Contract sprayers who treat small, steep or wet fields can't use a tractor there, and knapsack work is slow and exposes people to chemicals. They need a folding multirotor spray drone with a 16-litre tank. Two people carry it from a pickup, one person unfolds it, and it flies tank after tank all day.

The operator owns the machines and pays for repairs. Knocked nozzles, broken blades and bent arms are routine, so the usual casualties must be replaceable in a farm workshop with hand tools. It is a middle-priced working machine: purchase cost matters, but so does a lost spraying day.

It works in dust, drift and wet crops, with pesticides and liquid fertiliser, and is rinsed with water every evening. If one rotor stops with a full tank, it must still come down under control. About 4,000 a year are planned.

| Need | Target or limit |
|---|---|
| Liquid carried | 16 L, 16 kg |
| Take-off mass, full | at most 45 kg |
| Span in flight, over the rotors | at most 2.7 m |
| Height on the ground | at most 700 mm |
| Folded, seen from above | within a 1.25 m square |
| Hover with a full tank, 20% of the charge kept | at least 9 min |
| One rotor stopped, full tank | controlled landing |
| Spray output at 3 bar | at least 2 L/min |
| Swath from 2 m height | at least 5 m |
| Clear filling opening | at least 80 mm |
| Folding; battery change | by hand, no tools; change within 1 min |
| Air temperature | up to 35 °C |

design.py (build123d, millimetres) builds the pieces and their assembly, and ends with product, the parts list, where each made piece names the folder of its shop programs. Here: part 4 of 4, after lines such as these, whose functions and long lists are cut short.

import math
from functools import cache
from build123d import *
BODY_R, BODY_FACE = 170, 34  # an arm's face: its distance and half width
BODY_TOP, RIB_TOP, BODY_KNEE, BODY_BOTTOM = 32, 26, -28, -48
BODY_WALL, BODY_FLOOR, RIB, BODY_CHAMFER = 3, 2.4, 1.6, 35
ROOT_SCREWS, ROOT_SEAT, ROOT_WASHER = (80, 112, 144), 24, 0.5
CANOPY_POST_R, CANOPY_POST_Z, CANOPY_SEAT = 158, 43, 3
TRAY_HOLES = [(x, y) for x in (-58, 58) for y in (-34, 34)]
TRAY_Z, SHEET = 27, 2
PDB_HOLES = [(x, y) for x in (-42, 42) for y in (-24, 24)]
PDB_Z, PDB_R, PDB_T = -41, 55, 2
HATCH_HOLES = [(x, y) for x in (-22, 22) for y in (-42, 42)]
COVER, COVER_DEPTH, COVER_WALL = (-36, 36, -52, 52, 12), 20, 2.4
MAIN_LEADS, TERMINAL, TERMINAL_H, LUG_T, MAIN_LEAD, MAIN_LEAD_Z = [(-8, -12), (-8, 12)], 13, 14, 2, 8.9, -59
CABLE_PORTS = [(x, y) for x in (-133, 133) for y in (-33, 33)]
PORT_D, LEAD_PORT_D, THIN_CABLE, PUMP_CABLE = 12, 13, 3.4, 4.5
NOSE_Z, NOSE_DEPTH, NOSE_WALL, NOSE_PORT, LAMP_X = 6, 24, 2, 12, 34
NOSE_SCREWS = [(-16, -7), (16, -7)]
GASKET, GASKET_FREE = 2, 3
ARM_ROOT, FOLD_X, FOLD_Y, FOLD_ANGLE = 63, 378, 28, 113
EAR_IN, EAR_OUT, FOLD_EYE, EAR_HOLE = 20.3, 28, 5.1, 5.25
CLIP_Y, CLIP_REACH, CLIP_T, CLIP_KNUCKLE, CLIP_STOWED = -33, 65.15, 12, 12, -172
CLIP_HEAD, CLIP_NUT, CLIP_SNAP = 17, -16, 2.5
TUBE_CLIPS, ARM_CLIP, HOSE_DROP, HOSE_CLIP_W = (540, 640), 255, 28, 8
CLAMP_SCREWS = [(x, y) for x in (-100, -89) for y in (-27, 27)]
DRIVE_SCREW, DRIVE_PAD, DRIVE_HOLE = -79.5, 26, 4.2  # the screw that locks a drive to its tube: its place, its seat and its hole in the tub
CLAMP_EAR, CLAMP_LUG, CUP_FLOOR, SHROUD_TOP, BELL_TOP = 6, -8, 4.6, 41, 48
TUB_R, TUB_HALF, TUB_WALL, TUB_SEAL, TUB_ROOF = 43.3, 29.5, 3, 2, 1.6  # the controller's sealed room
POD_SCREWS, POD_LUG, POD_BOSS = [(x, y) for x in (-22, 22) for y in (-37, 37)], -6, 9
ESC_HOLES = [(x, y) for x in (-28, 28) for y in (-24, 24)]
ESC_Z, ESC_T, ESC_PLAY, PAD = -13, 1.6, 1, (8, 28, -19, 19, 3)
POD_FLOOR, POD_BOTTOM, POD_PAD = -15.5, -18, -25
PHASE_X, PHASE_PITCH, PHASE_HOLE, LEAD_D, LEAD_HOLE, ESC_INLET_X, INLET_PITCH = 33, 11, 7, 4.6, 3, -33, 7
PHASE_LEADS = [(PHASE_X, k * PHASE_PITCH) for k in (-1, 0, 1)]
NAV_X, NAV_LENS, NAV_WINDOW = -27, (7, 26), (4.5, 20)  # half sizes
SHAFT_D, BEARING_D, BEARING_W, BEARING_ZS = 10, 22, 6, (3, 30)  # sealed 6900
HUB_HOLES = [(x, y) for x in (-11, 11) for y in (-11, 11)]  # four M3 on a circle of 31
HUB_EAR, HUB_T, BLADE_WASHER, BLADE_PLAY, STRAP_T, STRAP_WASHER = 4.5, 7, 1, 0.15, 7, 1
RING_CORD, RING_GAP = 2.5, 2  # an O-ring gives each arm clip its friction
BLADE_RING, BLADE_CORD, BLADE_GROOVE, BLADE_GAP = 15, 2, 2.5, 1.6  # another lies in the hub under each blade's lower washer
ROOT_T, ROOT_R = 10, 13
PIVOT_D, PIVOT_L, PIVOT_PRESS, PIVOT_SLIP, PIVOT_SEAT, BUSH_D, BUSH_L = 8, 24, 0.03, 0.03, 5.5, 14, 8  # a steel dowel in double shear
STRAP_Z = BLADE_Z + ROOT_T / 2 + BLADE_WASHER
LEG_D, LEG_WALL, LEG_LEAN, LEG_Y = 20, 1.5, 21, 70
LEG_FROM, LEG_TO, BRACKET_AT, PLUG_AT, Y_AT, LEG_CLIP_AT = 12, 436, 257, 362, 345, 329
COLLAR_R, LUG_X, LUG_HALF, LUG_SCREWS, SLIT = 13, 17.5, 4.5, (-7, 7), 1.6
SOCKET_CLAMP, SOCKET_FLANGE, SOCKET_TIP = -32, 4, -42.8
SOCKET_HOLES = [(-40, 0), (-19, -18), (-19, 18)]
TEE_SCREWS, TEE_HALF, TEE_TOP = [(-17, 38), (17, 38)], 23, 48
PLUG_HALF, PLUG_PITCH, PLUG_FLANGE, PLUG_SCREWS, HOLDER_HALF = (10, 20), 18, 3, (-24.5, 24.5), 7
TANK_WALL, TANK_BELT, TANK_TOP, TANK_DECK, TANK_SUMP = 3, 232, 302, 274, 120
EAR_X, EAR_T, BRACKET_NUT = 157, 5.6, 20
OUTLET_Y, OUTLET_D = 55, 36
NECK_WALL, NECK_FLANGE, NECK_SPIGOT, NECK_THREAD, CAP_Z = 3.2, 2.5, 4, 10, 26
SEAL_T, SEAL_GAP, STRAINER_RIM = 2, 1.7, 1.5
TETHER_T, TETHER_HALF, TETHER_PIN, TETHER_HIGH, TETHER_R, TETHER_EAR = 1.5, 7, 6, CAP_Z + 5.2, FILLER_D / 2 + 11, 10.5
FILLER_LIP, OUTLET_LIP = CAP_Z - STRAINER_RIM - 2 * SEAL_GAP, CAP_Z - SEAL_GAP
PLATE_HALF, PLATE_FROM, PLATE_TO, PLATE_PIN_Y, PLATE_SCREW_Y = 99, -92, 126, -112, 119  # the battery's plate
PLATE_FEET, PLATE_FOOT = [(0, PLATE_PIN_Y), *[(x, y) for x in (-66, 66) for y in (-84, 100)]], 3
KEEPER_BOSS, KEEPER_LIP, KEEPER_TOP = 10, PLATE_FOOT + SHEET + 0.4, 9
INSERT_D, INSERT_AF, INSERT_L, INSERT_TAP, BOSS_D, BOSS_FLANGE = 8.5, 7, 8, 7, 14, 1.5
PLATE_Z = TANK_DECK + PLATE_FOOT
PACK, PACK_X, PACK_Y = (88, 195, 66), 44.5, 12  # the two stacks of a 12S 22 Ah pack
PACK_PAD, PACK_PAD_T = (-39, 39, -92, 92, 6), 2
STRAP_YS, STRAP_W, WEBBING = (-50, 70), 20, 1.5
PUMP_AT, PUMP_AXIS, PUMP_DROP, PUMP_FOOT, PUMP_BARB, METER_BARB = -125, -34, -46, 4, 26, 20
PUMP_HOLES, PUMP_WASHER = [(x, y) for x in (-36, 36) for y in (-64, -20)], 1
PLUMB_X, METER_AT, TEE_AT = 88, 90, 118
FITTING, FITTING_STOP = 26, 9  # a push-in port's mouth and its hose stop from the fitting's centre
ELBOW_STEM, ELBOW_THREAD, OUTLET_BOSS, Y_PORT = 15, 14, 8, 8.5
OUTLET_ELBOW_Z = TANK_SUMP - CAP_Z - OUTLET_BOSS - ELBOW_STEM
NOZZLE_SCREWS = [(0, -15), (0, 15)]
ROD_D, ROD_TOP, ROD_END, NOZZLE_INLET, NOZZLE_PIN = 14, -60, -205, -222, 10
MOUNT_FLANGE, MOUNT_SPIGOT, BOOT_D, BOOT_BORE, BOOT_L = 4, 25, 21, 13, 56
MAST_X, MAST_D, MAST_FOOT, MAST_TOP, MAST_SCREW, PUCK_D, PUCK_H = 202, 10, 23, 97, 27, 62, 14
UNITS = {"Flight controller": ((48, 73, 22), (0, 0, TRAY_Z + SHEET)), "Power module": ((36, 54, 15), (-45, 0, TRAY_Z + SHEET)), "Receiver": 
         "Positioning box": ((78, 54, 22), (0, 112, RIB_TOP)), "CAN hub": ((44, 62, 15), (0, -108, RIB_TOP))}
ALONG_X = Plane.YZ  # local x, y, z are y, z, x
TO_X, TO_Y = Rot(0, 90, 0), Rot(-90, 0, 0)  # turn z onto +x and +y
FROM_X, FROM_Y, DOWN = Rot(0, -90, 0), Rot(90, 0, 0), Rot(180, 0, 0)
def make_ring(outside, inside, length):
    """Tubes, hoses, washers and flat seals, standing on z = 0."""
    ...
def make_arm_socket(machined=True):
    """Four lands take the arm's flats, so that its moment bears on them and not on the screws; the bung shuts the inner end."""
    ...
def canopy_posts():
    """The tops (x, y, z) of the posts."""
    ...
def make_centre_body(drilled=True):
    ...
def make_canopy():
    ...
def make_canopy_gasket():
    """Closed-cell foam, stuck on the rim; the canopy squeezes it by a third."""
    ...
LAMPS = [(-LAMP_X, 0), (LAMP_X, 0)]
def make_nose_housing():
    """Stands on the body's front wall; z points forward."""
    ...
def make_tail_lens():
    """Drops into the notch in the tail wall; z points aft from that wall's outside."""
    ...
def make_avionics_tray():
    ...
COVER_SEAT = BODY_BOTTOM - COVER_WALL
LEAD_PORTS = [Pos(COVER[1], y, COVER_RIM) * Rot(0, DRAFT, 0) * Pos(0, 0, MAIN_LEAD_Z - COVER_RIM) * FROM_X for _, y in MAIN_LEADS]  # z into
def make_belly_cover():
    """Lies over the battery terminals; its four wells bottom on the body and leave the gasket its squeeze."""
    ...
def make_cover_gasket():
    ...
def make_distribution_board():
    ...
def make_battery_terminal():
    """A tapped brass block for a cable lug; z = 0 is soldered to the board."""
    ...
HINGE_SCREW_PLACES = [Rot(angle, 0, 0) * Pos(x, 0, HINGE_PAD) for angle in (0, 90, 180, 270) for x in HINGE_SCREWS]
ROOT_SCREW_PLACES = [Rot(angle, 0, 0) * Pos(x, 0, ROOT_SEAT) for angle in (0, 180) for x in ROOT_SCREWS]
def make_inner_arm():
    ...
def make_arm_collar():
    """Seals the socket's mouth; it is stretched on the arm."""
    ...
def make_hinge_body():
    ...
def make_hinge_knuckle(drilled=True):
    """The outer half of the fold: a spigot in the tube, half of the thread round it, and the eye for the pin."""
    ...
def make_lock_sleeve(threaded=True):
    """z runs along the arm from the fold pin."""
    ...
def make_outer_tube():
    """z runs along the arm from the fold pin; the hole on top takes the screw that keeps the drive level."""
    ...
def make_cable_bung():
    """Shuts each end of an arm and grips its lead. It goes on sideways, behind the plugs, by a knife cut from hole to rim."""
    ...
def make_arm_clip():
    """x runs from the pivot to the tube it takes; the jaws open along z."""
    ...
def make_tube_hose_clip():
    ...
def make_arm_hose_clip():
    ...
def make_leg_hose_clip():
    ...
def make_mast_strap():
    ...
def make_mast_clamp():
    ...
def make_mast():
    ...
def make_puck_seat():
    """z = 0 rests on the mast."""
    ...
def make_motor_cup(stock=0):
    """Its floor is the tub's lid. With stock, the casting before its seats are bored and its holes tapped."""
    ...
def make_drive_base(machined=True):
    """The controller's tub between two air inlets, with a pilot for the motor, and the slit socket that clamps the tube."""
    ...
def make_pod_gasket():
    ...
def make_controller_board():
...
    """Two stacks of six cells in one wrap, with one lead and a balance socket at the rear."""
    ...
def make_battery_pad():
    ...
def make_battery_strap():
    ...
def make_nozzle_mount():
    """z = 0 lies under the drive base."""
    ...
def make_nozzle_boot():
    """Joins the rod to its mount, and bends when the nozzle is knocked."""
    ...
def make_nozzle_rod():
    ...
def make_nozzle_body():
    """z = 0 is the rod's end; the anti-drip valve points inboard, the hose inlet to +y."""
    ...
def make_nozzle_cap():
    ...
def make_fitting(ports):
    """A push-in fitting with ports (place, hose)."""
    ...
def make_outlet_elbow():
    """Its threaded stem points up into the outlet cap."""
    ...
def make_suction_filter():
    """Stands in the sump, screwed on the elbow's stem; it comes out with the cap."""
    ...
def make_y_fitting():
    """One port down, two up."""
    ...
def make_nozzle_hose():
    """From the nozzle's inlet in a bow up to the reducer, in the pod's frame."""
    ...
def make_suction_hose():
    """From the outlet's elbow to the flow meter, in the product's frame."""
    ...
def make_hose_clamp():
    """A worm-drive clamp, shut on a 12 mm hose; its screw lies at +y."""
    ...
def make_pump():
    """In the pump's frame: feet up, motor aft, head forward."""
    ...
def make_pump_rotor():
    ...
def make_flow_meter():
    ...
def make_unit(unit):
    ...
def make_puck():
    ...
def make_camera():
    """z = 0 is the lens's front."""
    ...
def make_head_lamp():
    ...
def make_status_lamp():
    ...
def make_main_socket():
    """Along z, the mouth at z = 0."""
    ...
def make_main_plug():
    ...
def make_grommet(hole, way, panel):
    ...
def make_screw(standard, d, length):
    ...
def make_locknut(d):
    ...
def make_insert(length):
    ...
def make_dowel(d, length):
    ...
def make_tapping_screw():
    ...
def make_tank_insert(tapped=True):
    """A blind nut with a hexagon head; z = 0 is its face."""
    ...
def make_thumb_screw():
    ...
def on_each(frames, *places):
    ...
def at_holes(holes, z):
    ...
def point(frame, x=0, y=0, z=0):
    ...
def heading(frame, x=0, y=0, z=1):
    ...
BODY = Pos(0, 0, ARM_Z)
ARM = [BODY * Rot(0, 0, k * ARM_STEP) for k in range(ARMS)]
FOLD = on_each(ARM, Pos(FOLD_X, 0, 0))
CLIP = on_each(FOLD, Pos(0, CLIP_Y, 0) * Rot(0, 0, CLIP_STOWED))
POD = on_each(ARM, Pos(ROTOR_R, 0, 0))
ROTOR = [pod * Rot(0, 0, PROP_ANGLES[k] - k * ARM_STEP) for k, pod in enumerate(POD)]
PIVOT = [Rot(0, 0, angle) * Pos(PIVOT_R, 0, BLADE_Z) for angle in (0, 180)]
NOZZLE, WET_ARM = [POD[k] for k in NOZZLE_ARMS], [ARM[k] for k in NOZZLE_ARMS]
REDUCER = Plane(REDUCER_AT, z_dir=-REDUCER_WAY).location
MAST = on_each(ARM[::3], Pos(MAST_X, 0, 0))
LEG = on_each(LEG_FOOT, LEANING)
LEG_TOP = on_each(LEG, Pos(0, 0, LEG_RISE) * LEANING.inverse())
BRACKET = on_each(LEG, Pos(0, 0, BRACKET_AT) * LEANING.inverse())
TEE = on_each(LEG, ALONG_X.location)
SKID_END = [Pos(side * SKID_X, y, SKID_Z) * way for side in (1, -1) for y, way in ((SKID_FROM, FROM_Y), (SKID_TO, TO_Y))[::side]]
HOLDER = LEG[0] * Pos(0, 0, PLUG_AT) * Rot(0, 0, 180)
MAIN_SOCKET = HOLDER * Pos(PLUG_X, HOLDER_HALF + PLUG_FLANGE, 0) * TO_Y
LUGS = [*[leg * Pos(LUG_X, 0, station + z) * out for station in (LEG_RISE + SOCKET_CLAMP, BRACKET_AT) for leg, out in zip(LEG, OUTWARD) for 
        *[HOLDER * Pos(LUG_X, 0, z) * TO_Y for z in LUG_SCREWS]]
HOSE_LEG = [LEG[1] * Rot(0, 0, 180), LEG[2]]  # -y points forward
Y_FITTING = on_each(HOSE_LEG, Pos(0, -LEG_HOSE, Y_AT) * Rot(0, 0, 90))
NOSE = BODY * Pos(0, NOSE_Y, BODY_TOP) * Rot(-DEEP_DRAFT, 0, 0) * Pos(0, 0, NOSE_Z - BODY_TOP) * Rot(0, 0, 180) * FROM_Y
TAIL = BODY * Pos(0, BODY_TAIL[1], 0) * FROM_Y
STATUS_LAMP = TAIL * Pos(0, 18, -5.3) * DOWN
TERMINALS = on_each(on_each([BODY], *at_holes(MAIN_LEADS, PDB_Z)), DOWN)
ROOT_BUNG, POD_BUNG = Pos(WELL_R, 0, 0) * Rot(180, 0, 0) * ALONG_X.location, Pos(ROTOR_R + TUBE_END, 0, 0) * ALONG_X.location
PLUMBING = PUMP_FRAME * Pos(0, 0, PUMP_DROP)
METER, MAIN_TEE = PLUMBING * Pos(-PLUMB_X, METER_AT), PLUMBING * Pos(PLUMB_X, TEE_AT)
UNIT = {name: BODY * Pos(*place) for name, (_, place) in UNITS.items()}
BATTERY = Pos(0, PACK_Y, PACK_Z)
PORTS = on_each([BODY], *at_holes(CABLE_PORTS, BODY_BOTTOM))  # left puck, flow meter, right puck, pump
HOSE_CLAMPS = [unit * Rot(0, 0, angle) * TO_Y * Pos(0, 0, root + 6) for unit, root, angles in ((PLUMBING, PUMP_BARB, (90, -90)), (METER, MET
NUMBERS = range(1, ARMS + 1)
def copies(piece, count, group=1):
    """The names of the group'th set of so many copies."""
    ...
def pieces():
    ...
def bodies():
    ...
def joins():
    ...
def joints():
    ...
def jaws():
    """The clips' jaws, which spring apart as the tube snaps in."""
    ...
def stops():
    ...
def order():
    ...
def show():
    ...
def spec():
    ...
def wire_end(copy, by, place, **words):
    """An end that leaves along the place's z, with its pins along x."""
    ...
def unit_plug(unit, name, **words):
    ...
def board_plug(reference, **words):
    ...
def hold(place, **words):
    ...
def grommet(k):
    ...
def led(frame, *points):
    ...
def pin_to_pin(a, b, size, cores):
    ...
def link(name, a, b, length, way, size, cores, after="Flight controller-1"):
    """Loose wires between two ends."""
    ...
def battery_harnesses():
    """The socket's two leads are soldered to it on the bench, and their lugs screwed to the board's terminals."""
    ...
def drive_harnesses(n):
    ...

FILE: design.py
def avionics_harnesses():
    def controller(name):
        return unit_plug("Flight controller", name)

    five, ground = ("+5V", "red", 0.7), ("GND", "black", 0.7)
    can = [("CAN_H", "white", 0.05), ("CAN_L", "yellow", 0.05)]
    table = [link("Motor signals", board_plug("J3", after="Board screw-1"), controller("motors"), 95, led(BODY, (0, -56, 25)), "AWG28", [*[(f"PWM{n}", "white", 0.01) for n in NUMBERS], ("TELEM", "yellow", 0.01), ("GND", "black", 0.1)]),
             link("Avionics supply", board_plug("J4", after="Board screw-1", keyed="by its length and a label"), unit_plug("Power module", "in"), 120, led(BODY, (-10, 52, 20), (-30, 66, 36)), "AWG20",
                  [("GND", "black", 0.4), ("AVIONICS", "red", 0.4)]),
             link("Controller supply", unit_plug("Power module", "out"), controller("power"), 45, led(BODY, (-27, 50, 38)), "AWG26",
                  [five, five, ("VOLTS", "yellow", 0.01), ("LAMPS_ON", "white", 0.01), ground, ground]),
             link("Hub supply", unit_plug("Power module", "hub"), unit_plug("CAN hub", "power"), 75, led(BODY, (-50, -75, 36)), "AWG20", [("GND", "black", 0.3), ("+12V", "red", 0.3)]),
             link("Hub bus", controller("can"), unit_plug("CAN hub", "can"), 40, [], "AWG28", [("+5V", "red", 0.1), *can, ("GND", "black", 0.1)]),
             link("Positioning bus", controller("rtk"), unit_plug("Positioning box", "out"), 50, [], "AWG26", [("+5V", "red", 0.05), *can, ("GND", "black", 0.05)]),
             link("Positioning supply", unit_plug("Power module", "rtk"), unit_plug("Positioning box", "power"), 120, led(BODY, (-80, 50, 36), (-66, 92, 40)), "AWG26", [("+12V", "red", 0.2), ("GND", "black", 0.2)]),
             link("Radio", controller("radio"), unit_plug("Receiver", "out"), 55, led(BODY, (32, 50, 35)), "AWG26", [five, ("SBUS", "white", 0.01), ground]),
             link("Status lamp", controller("lamp"), wire_end("Status lamp-1", "lead", STATUS_LAMP * Pos(0, -9, 4) * FROM_Y), 76, ["tape", 72], "AWG28",
                  [("+5V", "black", 0.1), *[(colour.upper(), colour, 0.03) for colour in ("red", "green", "blue")]])
             | {"holds": {"tape": hold(BODY * Pos(14, -110, 42.4) * FROM_Y, by="tape", on="CAN hub-1")}}]
    back = NOSE * Pos(0, 0, NOSE_DEPTH - 13)
    table.append({"name": "Camera", "after": "Flight controller-1", "holds": {"tape": hold(BODY * Pos(20, 112, 49.7) * TO_Y, by="tape", on="Positioning box-1")},
                  "ends": {"plug": unit_plug("Receiver", "video"), "camera": wire_end("Camera-1", "lead", back * DOWN)},
                  "runs": [{"via": ["plug", 135, *led(BODY, (78, 40, 42)), "tape", 105, *led(BODY, (8, 149, 30)), "camera"], "cover": "sleeve"}],
                  "wires": pin_to_pin("plug", "camera", "AWG28", [("+5V", "red", 0.2), ("VIDEO", "yellow", 0.01), ("GND", "black", 0.2)])})
    lamps = {name: wire_end(f"Head lamp-{n}", "lead", NOSE * Pos(x, 0, NOSE_DEPTH - 9) * Rot(0, 0, 90) * DOWN) for n, (name, (x, _)) in enumerate(zip("ab", LAMPS), 1)}
    table.append({"name": "Head lamps", "after": "Flight controller-1", "ends": {"plug": unit_plug("Power module", "lamps"), **lamps},
                  "holds": {"tape": hold(BODY * Pos(-20, 125, 49.7) * TO_Y, by="tape", on="Positioning box-1")},
                  "runs": [["plug", 185, *led(BODY, (-92, 30, 36), (-45, 88, 54)), "tape"],
                           *[["tape", 115, *led(BODY, (-6, 150, 28)), point(NOSE, x / 14, -2, -1.5), point(NOSE, 0.6 * x, 4, 5), name] for name, (x, _) in zip("ab", LAMPS)]],
                  "wires": [[net, f"plug.{2 * k + pin}", f"{name}.{pin}", f"AWG28 {colour} silicone", 0.1] for k, name in enumerate("ab") for pin, net, colour in ((1, "LAMPS", "red"), (2, "GND", "black"))]})
    width, length, _ = UNITS["Receiver"][0]  # its two aerials lie under the plastic canopy, their tips free
    for n, root in enumerate(on_each([UNIT["Receiver"]], Pos(12, -length / 2, 5) * FROM_Y, Pos(width / 2, -12, 5) * TO_X), 1):
        table.append({"name": f"Aerial {n}", "after": "Flight controller-1", "ends": {"a": wire_end("Receiver-1", "lead", root), "b": {"by": "open", "at": point(root, z=60), "out": heading(root, z=-1)}},
                      "runs": [["a", 61, "b"]], "cables": [{"kind": "coax", "d": 1.4, "from": "a", "to": "b"}]})
    for n, side, length, plug, inside in ((1, 1, 235, unit_plug("Flight controller", "gnss", fitted_in_place=True), [(105, -38, 48), (45, -72, 44)]),
                                          (2, -1, 225, unit_plug("CAN hub", "gnss", fitted_in_place=True), [(105, -55, 43), (70, -105, 36)])):
        x, y = CABLE_PORTS[2]
        outer, inner = (led(BODY, *[(side * a, b, c) for a, b, c in way]) for way in ([(MAST_X, -42, 30), (192, -45, -55), (160, -38, -88)], [(x, y, 10), *inside]))
        table.append({"name": f"GNSS {n}", "after": "Flight controller-1", "ends": {"puck": wire_end(f"GNSS puck-{n}", "lead", BODY * Pos(side * MAST_X, -24, MAST_TOP + 3) * DOWN), "plug": plug},
                      "holds": {"grommet": grommet(1 + side)}, "runs": [["puck", 265, *outer, "grommet", length, *inner, "plug"]],
                      "cables": [{"kind": "4x0.14 screened cable", "d": THIN_CABLE, "from": "puck", "to": "plug",
                                  "cores": [[net, str(pin), str(pin), colour, 0.1] for pin, (net, colour, _) in enumerate([five, *can, ground], 1)]}]})
    return table


def spray_harnesses():
    """The pump's and the flow meter's leads come down the rear legs."""
    def ties(n, side):
        return {name: hold(LEG[n - 1] * Pos(0, side * (LEG_D / 2 + 2.5), station) * DOWN, tie=f"Leg-{n}") for name, station in (("upper", 305), ("lower", 205))}

    x, y = CABLE_PORTS[3]
    pump = {"name": "Pump", "after": "Flight controller-1", "holds": {"fork": hold(BODY * Pos(70, 62, 44) * TO_X), "grommet": grommet(3), **ties(1, 1),
                                                                "keel": hold(KEEL * Pos(110, -180, -2.5) * Rot(0, 0, 135) * TO_Y, by="tape", on="Tank-1")},
            "ends": {"power": board_plug("J5", after="Board screw-1", fitted_in_place=True, keyed="by its length and a label"), "signal": unit_plug("Flight controller", "pump", fitted_in_place=True),
                     "pump": wire_end("Pump-1", "lead", PUMP_FRAME * Pos(0, -78, PUMP_AXIS + 16) * FROM_Y)},
            "runs": [["power", 115, *led(BODY, (10, 54, 20), (35, 63, 42)), "fork"], ["signal", 70, "fork"],
                     {"via": ["fork", 150, *led(BODY, (112, 43, 42), (x, y, 10)), "grommet", 190, *led(BODY, (160, 20, -105), (176, -35, -150)),
                              "upper", 105, "lower", 225, [210, -54, 165], [185, -85, 142], "keel", 145, "pump"],
                      "cover": "sleeve"}],
            "wires": [["GND", "power.1", "pump.1", "AWG20 black silicone", 1.3], ["PUMP", "power.2", "pump.2", "AWG20 red silicone", 1.3],
                      ["PUMP_PWM", "signal.1", "pump.3", "AWG26 white silicone", 0.01], ["GND", "signal.2", "pump.4", "AWG26 black silicone", 0.01]]}
    flow = {"name": "Flow meter", "after": "Flight controller-1", "holds": {"grommet": grommet(1), **ties(4, -1)},
            "ends": {"plug": unit_plug("Flight controller", "flow", fitted_in_place=True), "meter": wire_end("Flow meter-1", "lead", METER * Pos(-18.5, 0, 0) * FROM_X)},
            "runs": [["plug", 220, *led(BODY, (-40, 62, 50), (-112, 43, 42), (-x, y, 10)), "grommet", 180, "upper", 105, "lower", 180, "meter"]],
            "cables": [{"kind": "3x0.14 cable", "d": THIN_CABLE, "from": "plug", "to": "meter",
                        "cores": [["+5V", "1", "1", "red", 0.02], ["FLOW", "2", "2", "yellow", 0.01], ["GND", "3", "3", "black", 0.02]]}]}
    return [pump, flow]


def hoses():
    def hose(name, a, b, run, holds=None):
        return {"name": name, "ends": {"a": a, "b": b}, "holds": holds or {}, "runs": [["a", *run, "b"]], "cables": [{"kind": "PU hose 8x5 clear", "d": 8, "from": "a", "to": "b"}]}

    mouth, table = Pos(0, 0, FITTING), []
    for n, port, length, way in ((1, TO_X, 350, [[185, 25, 105]]), (2, FROM_X, 500, [[-88, 0, 105], [-185, 45, 125]])):
        table.append(hose(f"Main hose {n}", wire_end("Main tee-1", "fitting", MAIN_TEE * port * mouth), wire_end(f"Y fitting-{n}", "fitting", Y_FITTING[n - 1] * DOWN * mouth),
                          [length, *way, point(Y_FITTING[n - 1], z=-140)]))
    for n, arm, pod, (fitting, port) in zip(NUMBERS, WET_ARM, NOZZLE, ((1, 1), (1, -1), (2, 1), (2, -1))):
        clips = zip(("root", "middle", "tip"), (f"Arm hose clip-{n}", *copies("Tube hose clip", 2, n)), (ARM_CLIP, *TUBE_CLIPS))
        table.append(hose(f"Arm hose {n}", wire_end(f"Y fitting-{fitting}", "fitting", Y_FITTING[fitting - 1] * Pos(0, port * Y_PORT) * mouth), wire_end(f"Hose adapter-{n}", "fitting", pod * REDUCER * mouth),
                          [200, "root", 322, point(arm, FOLD_X + 20, 0, -62), "middle", 100, "tip", 120, point(arm, TUBE_CLIPS[1] + 60, 0, -48)], {name: hold(arm * Pos(x, 0, -HOSE_DROP) * TO_X, by=clip) for name, clip, x in clips}))
    return table


def harnesses():
    return [*battery_harnesses(), *[harness for n in NUMBERS for harness in drive_harnesses(n)], *avionics_harnesses(), *spray_harnesses(), *hoses()]


if __name__ == "__main__":
    def placed(piece, places):
        return [place * piece for place in places]

    assembly = Compound(children=[
        BODY * make_centre_body(),  # Centre body-1
        *placed(make_arm_socket(), ARM),  # Arm socket
        BODY * make_canopy(),  # Canopy-1
        BODY * Pos(0, 0, BODY_TOP) * make_canopy_gasket(),  # Canopy gasket-1
        *placed(make_insert(6), on_each([BODY], *[Pos(*top) for top in canopy_posts()], *at_holes(TRAY_HOLES, TRAY_Z))),  # Top insert
        *placed(make_insert(6), on_each(on_each(LEG_TOP, *at_holes(SOCKET_HOLES, 0)), DOWN)),  # Leg insert
        *placed(make_insert(4), on_each([BODY], *at_holes(PDB_HOLES, PDB_Z))),  # Board insert
        *placed(make_insert(4), on_each(on_each([BODY], *at_holes(HATCH_HOLES, BODY_BOTTOM)), DOWN)),  # Cover insert
        *placed(make_screw("ISO7380", 3, 8), on_each([BODY], *[Pos(x, y, z + CANOPY_SEAT) for x, y, z in canopy_posts()])),  # Canopy screw
        NOSE * make_nose_housing(),  # Nose housing-1
        NOSE * Pos(0, 0, NOSE_DEPTH + 4) * make_camera(),  # Camera-1
        *placed(make_head_lamp(), on_each([NOSE], Pos(-LAMP_X, 0, NOSE_DEPTH), Pos(LAMP_X, 0, NOSE_DEPTH))),  # Head lamp
        *placed(make_screw("ISO4762", 3, 5), on_each([NOSE], *at_holes(NOSE_SCREWS, NOSE_WALL))),  # Nose screw
        *placed(make_insert(3), on_each([NOSE], *at_holes(NOSE_SCREWS, 0))),  # Nose insert
        TAIL * make_tail_lens(),  # Tail lens-1
        STATUS_LAMP * make_status_lamp(),  # Status lamp-1
        BODY * Pos(0, 0, PDB_Z) * make_distribution_board(),  # Distribution board-1
        *placed(make_screw("ISO4762", 3, 6), on_each([BODY], *at_holes(PDB_HOLES, PDB_Z + PDB_T))),  # Board screw
        *placed(make_battery_terminal(), TERMINALS),  # Battery terminal
        *placed(make_screw("ISO7380", 6, 10), on_each(TERMINALS, Pos(0, 0, TERMINAL_H + LUG_T))),  # Terminal screw
        BODY * make_belly_cover(),  # Belly cover-1
        BODY * Pos(0, 0, BODY_BOTTOM - GASKET_FREE) * make_cover_gasket(),  # Cover gasket-1
        *placed(make_screw("ISO7380", 3, 6), on_each(on_each([BODY], *at_holes(HATCH_HOLES, COVER_SEAT)), DOWN)),  # Cover screw
        *placed(make_grommet(LEAD_PORT_D, MAIN_LEAD - 0.2, COVER_WALL), on_each([BODY], *LEAD_PORTS)),  # Lead grommet
        *placed(make_grommet(PORT_D, THIN_CABLE - 0.2, BODY_FLOOR), PORTS[:3]),  # Cable grommet
        PORTS[3] * make_grommet(PORT_D, PUMP_CABLE - 0.2, BODY_FLOOR),  # Pump grommet-1
        BODY * Pos(0, 0, TRAY_Z) * make_avionics_tray(),  # Avionics tray-1
        *placed(make_screw("ISO4762", 3, 8), on_each([BODY], *at_holes(TRAY_HOLES, TRAY_Z + SHEET))),  # Tray screw
        UNIT["Flight controller"] * make_unit("Flight controller"),  # Flight controller-1
        UNIT["Power module"] * make_unit("Power module"),  # Power module-1
        UNIT["Receiver"] * make_unit("Receiver"),  # Receiver-1
        UNIT["Positioning box"] * make_unit("Positioning box"),  # Positioning box-1
        UNIT["CAN hub"] * make_unit("CAN hub"),  # CAN hub-1

        *placed(make_inner_arm(), ARM),  # Inner arm
        *placed(make_screw("ISO4762", 3, 8), on_each(on_each(ARM, *ROOT_SCREW_PLACES), Pos(0, 0, ROOT_WASHER))),  # Root screw
        *placed(make_ring(7, 3.2, ROOT_WASHER), on_each(ARM, *ROOT_SCREW_PLACES)),  # Root washer
        *placed(make_arm_collar(), on_each(ARM, Pos(BODY_R, 0, 0) * ALONG_X.location)),  # Arm collar
        *placed(make_hinge_body(), FOLD),  # Hinge body
        *placed(make_screw("ISO7380", 3, 8), on_each(FOLD, *HINGE_SCREW_PLACES)),  # Hinge screw
        *placed(make_hinge_knuckle(), FOLD),  # Hinge knuckle
        *placed(make_screw("ISO4762", 5, 65), on_each(FOLD, Pos(0, FOLD_Y, EAR_OUT))),  # Fold bolt
        *placed(make_locknut(5), on_each(FOLD, Pos(0, FOLD_Y, -EAR_OUT) * DOWN)),  # Fold nut
        *placed(make_outer_tube(), on_each(FOLD, TO_X)),  # Outer tube
        *placed(make_lock_sleeve(), on_each(FOLD, TO_X)),  # Lock sleeve
        *placed(make_cable_bung(), on_each(ARM, POD_BUNG) + on_each(ARM, ROOT_BUNG)),  # Cable bung
        *placed(make_arm_clip(), CLIP),  # Arm clip
        *placed(make_friction_ring(4, RING_CORD), on_each(CLIP, Pos(0, 0, CLIP_KNUCKLE + RING_GAP / 2))),  # Clip ring
        *placed(make_screw("ISO4762", 4, 40), on_each(CLIP, Pos(0, 0, CLIP_HEAD))),  # Clip screw
        *placed(make_locknut(4), on_each(CLIP, Pos(0, 0, CLIP_NUT) * DOWN)),  # Clip nut
        *placed(make_mast_clamp(), MAST),  # Mast clamp
        *placed(make_mast_strap(), on_each(MAST, DOWN)),  # Mast strap
        *placed(make_screw("ISO4762", 3, 14), on_each(MAST, *[Pos(0, y, LUG_HALF) for y in (-MAST_SCREW, MAST_SCREW)])),  # Mast screw
        *placed(make_locknut(3), on_each(MAST, *[Pos(0, y, -LUG_HALF) * DOWN for y in (-MAST_SCREW, MAST_SCREW)])),  # Mast nut
        *placed(make_mast(), on_each(MAST, Pos(0, 0, MAST_FOOT))),  # Mast
        *placed(make_puck_seat(), on_each(MAST, Pos(0, 0, MAST_TOP))),  # Puck seat
        *placed(make_puck(), on_each(MAST, Pos(0, 0, MAST_TOP + 3))),  # GNSS puck

        *placed(make_motor_cup(), POD),  # Motor cup
        *placed(make_drive_base(), POD),  # Drive base
        *placed(make_screw("ISO4762", 4, 14), on_each(POD, *at_holes(CLAMP_SCREWS, CLAMP_EAR))),  # Clamp screw
        *placed(make_screw("ISO7380", 4, 8), on_each(POD, Pos(DRIVE_SCREW, 0, DRIVE_PAD))),  # Drive screw
        *placed(make_controller_board(), on_each(POD, Pos(0, 0, ESC_Z))),  # Controller board
        *placed(make_thermal_pad(), on_each(POD, Pos(0, 0, POD_FLOOR))),  # Thermal pad
        *placed(make_screw("ISO7380", 3, 6), on_each(on_each(POD, *at_holes(ESC_HOLES, ESC_Z)), DOWN)),  # Controller screw
        *placed(make_pod_gasket(), POD),  # Pod gasket
        *placed(make_grommet(PHASE_HOLE, LEAD_D - 0.2, CUP_FLOOR - TUB_ROOF), on_each(on_each(POD, *at_holes(PHASE_LEADS, CUP_FLOOR)), DOWN)),  # Phase grommet

        *placed(make_screw("ISO4762", 4, 14), on_each(on_each(POD, *at_holes(POD_SCREWS, POD_LUG)), DOWN)),  # Pod screw
        *placed(make_nav_lens(), on_each(POD, Pos(NAV_X, 0, POD_BOTTOM))),  # Navigation lens
        *placed(make_stator(), POD),  # Stator
        *placed(make_winding(), POD),  # Stator winding
        *placed(make_ring(BEARING_D, 14.4, BEARING_W), on_each(POD, *[Pos(0, 0, z) for z in BEARING_ZS])),  # Bearing outer ring
        *placed(make_ring(13.8, SHAFT_D, BEARING_W), on_each(POD, *[Pos(0, 0, z) for z in BEARING_ZS])),  # Bearing inner ring
        *placed(make_rotor_shaft(), ROTOR),  # Rotor shaft
        *placed(make_ring(12, 4.3, 1), on_each(ROTOR, Pos(0, 0, SHAFT_FOOT) * DOWN)),  # Shaft washer
        *placed(make_screw("ISO7380", 4, 8), on_each(ROTOR, Pos(0, 0, SHAFT_FOOT - 1) * DOWN)),  # Shaft screw
        *placed(make_bell(), ROTOR),  # Bell
        *placed(make_magnet_ring(), ROTOR),  # Magnet ring
        *placed(make_prop_hub(), on_each(ROTOR, Pos(0, 0, BELL_TOP))),  # Propeller hub
        *placed(make_screw("ISO4762", 3, 10), on_each(ROTOR, *at_holes(HUB_HOLES, BELL_TOP + HUB_EAR))),  # Hub screw
        *placed(make_blade_cw(), on_each(ROTOR[0::2], *PIVOT)),  # Blade CW
        *placed(make_blade_ccw(), on_each(ROTOR[1::2], *PIVOT)),  # Blade CCW
        *placed(make_dowel(PIVOT_D, PIVOT_L), on_each(ROTOR, *at_holes(PIVOTS, BELL_TOP))),  # Blade pivot
        *placed(make_ring(BUSH_D, PIVOT_D + 0.05, BUSH_L), on_each(on_each(ROTOR, *PIVOT), Pos(0, 0, -BUSH_L / 2))),  # Blade bush
        *placed(make_ring(22, PIVOT_D + 0.2, BLADE_WASHER), on_each(on_each(ROTOR, *PIVOT), Pos(0, 0, -ROOT_T / 2 - BLADE_WASHER), Pos(0, 0, ROOT_T / 2))),  # Blade washer
        *placed(make_friction_ring(BLADE_RING, BLADE_CORD), on_each(ROTOR, *at_holes(PIVOTS, BELL_TOP + RING_FLOOR + BLADE_GAP / 2))),  # Blade ring
        *placed(make_prop_strap(), on_each(ROTOR, Pos(0, 0, STRAP_Z))),  # Propeller strap
        *placed(make_ring(10, 5.3, STRAP_WASHER), on_each(ROTOR, *at_holes(STRAP_SCREWS, STRAP_Z + STRAP_T))),  # Strap washer
        *placed(make_screw("ISO4762", 5, 25), on_each(ROTOR, *at_holes(STRAP_SCREWS, STRAP_Z + STRAP_T + STRAP_WASHER))),  # Strap screw

        *placed(make_leg_socket(), LEG_TOP),  # Leg socket
        *placed(make_screw("ISO4762", 3, 10), on_each(on_each(LEG_TOP, *at_holes(SOCKET_HOLES, -SOCKET_FLANGE)), DOWN)),  # Leg screw
        *placed(make_leg(), on_each(LEG, Pos(0, 0, LEG_FROM))),  # Leg
        *placed(make_skid(), on_each(SKID_END[::2], DOWN)),  # Skid
        *placed(make_skid_cushion(), on_each(SKID_END, DOWN)),  # Skid cushion
        *placed(make_skid_plug(), SKID_END),  # Skid plug
        *placed(make_skid_tee(), TEE),  # Skid tee
        *placed(make_screw("ISO4762", 3, 14), on_each(TEE, *at_holes(TEE_SCREWS, LUG_HALF))),  # Tee screw
        *placed(make_locknut(3), on_each(on_each(TEE, *at_holes(TEE_SCREWS, -LUG_HALF)), DOWN)),  # Tee nut
        *placed(make_tank_bracket(), BRACKET),  # Tank bracket
        HOLDER * make_plug_holder(),  # Plug holder-1
        *placed(make_screw("ISO4762", 3, 14), on_each(LUGS, Pos(0, 0, LUG_HALF))),  # Collar screw
        *placed(make_locknut(3), on_each(LUGS, Pos(0, 0, -LUG_HALF) * DOWN * Rot(0, 0, 30))),  # Collar nut
        MAIN_SOCKET * make_main_socket(),  # Main socket-1
        *placed(make_tapping_screw(), on_each([MAIN_SOCKET], *[Pos(0, y) for y in PLUG_SCREWS])),  # Socket screw
        MAIN_SOCKET * make_main_plug(),  # Main plug-1

        Location() * make_tank(),  # Tank-1
        FILLER * make_filler_neck(),  # Filler neck-1
        OUTLET * make_outlet_neck(),  # Outlet neck-1
        *placed(make_insert_boss(), TANK_BOSSES),  # Insert boss
        *placed(make_tank_insert(), TANK_INSERTS + on_each(TANK_BOSSES, Pos(0, 0, BOSS_FLANGE))),  # Tank insert
        *placed(make_ring(18, 6.4, 1.6), on_each(BRACKET, Pos(BRACKET_BOSS[0], 0, BRACKET_BOSS[1] - EAR_T) * DOWN)),  # Tank washer
        *placed(make_screw("ISO7380", 6, 35), on_each(BRACKET, Pos(BRACKET_BOSS[0], 0, BRACKET_BOSS[1] - EAR_T - 1.6) * DOWN)),  # Tank bolt
        *placed(make_locknut(6), on_each(BRACKET, Pos(BRACKET_BOSS[0], 0, BRACKET_BOSS[1] + BRACKET_NUT) * Rot(0, 0, 30))),  # Tank nut
        FILLER * Pos(0, 0, FILLER_LIP + SEAL_GAP) * make_strainer(),  # Strainer-1
        FILLER * Pos(0, 0, FILLER_LIP + SEAL_GAP - SEAL_T) * make_strainer_seal(),  # Strainer seal-1
        FILLER * Pos(0, 0, CAP_Z - SEAL_T) * make_filler_seal(),  # Filler seal-1
        FILLER * Pos(0, 0, CAP_Z) * make_filler_cap(),  # Filler cap-1
        FILLER * make_cap_tether(),  # Cap tether-1
        FILLER * Pos(TETHER_EAR, TETHER_R, TETHER_PIN) * TO_X * make_screw("ISO7380", 3, 25),  # Tether screw-1
        FILLER * Pos(-TETHER_EAR, TETHER_R, TETHER_PIN) * FROM_X * make_locknut(3),  # Tether nut-1
        OUTLET * Pos(0, 0, CAP_Z - SEAL_T) * make_outlet_seal(),  # Outlet seal-1
        OUTLET * Pos(0, 0, CAP_Z) * make_outlet_cap(),  # Outlet cap-1
        Pos(0, 0, PLATE_Z) * make_battery_plate(),  # Battery plate-1
        *placed(make_ring(14, 4.5, PLATE_FOOT), at_holes(PLATE_FEET, TANK_DECK)),  # Plate foot
        Pos(0, PLATE_SCREW_Y, TANK_DECK) * make_plate_keeper(),  # Plate keeper-1
        Pos(0, PLATE_SCREW_Y, TANK_DECK + KEEPER_TOP) * make_screw("ISO7380", 4, 14),  # Keeper screw-1
        Pos(0, PLATE_PIN_Y, PLATE_Z + SHEET) * make_thumb_screw(),  # Thumb screw-1
        BATTERY * make_battery_pack(),  # Battery pack-1
        *placed(make_battery_pad(), on_each([BATTERY], *[Pos(x, 0, -PACK_PAD_T) for x in (-PACK_X, PACK_X)])),  # Battery pad
        *placed(make_battery_strap(), [Pos(0, y, PLATE_Z) for y in STRAP_YS]),  # Battery strap

        Pos(0, OUTLET_Y, OUTLET_ELBOW_Z) * make_outlet_elbow(),  # Outlet elbow-1
        OUTLET * Pos(0, 0, CAP_Z) * DOWN * make_suction_filter(),  # Suction filter-1
        *placed(make_hose_clamp(), HOSE_CLAMPS),  # Hose clamp
        Location() * make_suction_hose(),  # Suction hose-1
        METER * make_flow_meter(),  # Flow meter-1
        PLUMBING * Pos(-PLUMB_X, FITTING_STOP) * TO_Y * make_ring(12, 8, METER_AT - METER_BARB - FITTING_STOP),  # Meter hose-1
        *placed(make_fitting([(TO_X, 12), (TO_Y, 12)]), on_each([PLUMBING, PLUMBING * Rot(0, 180, 0)], Pos(-PLUMB_X, 0))),  # Elbow
        *placed(make_ring(12, 8, PLUMB_X - FITTING_STOP - PUMP_BARB), on_each([PLUMBING * FROM_X, PLUMBING * TO_X], Pos(0, 0, PUMP_BARB))),  # Pump hose
        PUMP_FRAME * make_pump(),  # Pump-1
        PUMP_FRAME * make_pump_rotor(),  # Pump rotor-1
        *placed(make_ring(12, 4.3, PUMP_WASHER), on_each(TANK_BOSSES[:4], Pos(0, 0, BOSS_FLANGE + PUMP_FOOT))),  # Pump washer
        *placed(make_screw("ISO4762", 4, 10), on_each(TANK_BOSSES[:4], Pos(0, 0, BOSS_FLANGE + PUMP_FOOT + PUMP_WASHER))),  # Pump screw
        PLUMBING * Pos(PLUMB_X, FITTING_STOP) * TO_Y * make_ring(12, 8, TEE_AT - 2 * FITTING_STOP),  # Pressure hose-1
        MAIN_TEE * make_fitting([(FROM_Y, 12), (TO_X, 8), (FROM_X, 8)]),  # Main tee-1
        *placed(make_y_fitting(), Y_FITTING),  # Y fitting
        *placed(make_leg_hose_clip(), on_each(HOSE_LEG, Pos(0, 0, LEG_CLIP_AT))),  # Leg hose clip
        *placed(make_arm_hose_clip(), on_each(WET_ARM, Pos(ARM_CLIP, 0, 0) * ALONG_X.location)),  # Arm hose clip
        *placed(make_tube_hose_clip(), on_each(WET_ARM, *[Pos(x, 0, 0) * ALONG_X.location for x in TUBE_CLIPS])),  # Tube hose clip
        *placed(make_fitting([(Location(), 8), (DOWN, 6)]), on_each(NOZZLE, REDUCER)),  # Hose adapter
        *placed(make_nozzle_hose(), NOZZLE),  # Nozzle hose
        *placed(make_nozzle_mount(), on_each(NOZZLE, Pos(0, 0, POD_PAD))),  # Nozzle mount
        *placed(make_screw("ISO4762", 3, 8), on_each(on_each(NOZZLE, *at_holes(NOZZLE_SCREWS, POD_PAD - MOUNT_FLANGE)), DOWN)),  # Nozzle screw
        *placed(make_nozzle_boot(), on_each(NOZZLE, Pos(0, 0, POD_PAD - MOUNT_FLANGE - BOOT_L))),  # Nozzle boot
        *placed(make_nozzle_rod(), on_each(NOZZLE, Pos(0, 0, ROD_END))),  # Nozzle rod
        *placed(make_nozzle_body(), on_each(NOZZLE, Pos(0, 0, ROD_END))),  # Nozzle body
        *placed(make_ring(2, 1.2, 20), on_each(NOZZLE, Pos(-10, 0, ROD_END + NOZZLE_PIN) * TO_X)),  # Nozzle pin
        *placed(make_nozzle_cap(), on_each(NOZZLE, Pos(0, 0, ROD_END - 38))),  # Nozzle cap
    ])

    product = {
        "name": "Six-rotor folding agricultural spray drone, 16 L",
        "yearly": 4000,
        "pieces": pieces(),
        "bodies": bodies(),
        "joins": joins(),
        "joints": joints(),
        "stops": stops(),
        "limbs": jaws(),
        "slings": [["Cap tether-1", "frame", "filler cap"]],
        "drives": [*[{"joint": f"rotor {n}", "by": [f"Stator-{n}", f"Magnet ring-{n}"], "rated": 2.4, "peak": 6, "speed": 3900 * 6} for n in NUMBERS],
                   {"joint": "pump", "by": ["Pump-1", "Pump rotor-1"], "rated": 0.15, "peak": 0.3, "speed": 3500 * 6}],
        "tools": [{"on": "Tank-1", "at": [0, 30, TANK_BELT], "payload_kg": 16}],
        "balances": True,
        "carries": [{"on": ["Tank-1"], "newtons": 160}],
        "harnesses": harnesses(),
        "order": order(),
        "show": show(),
        "spec": spec(),
    }
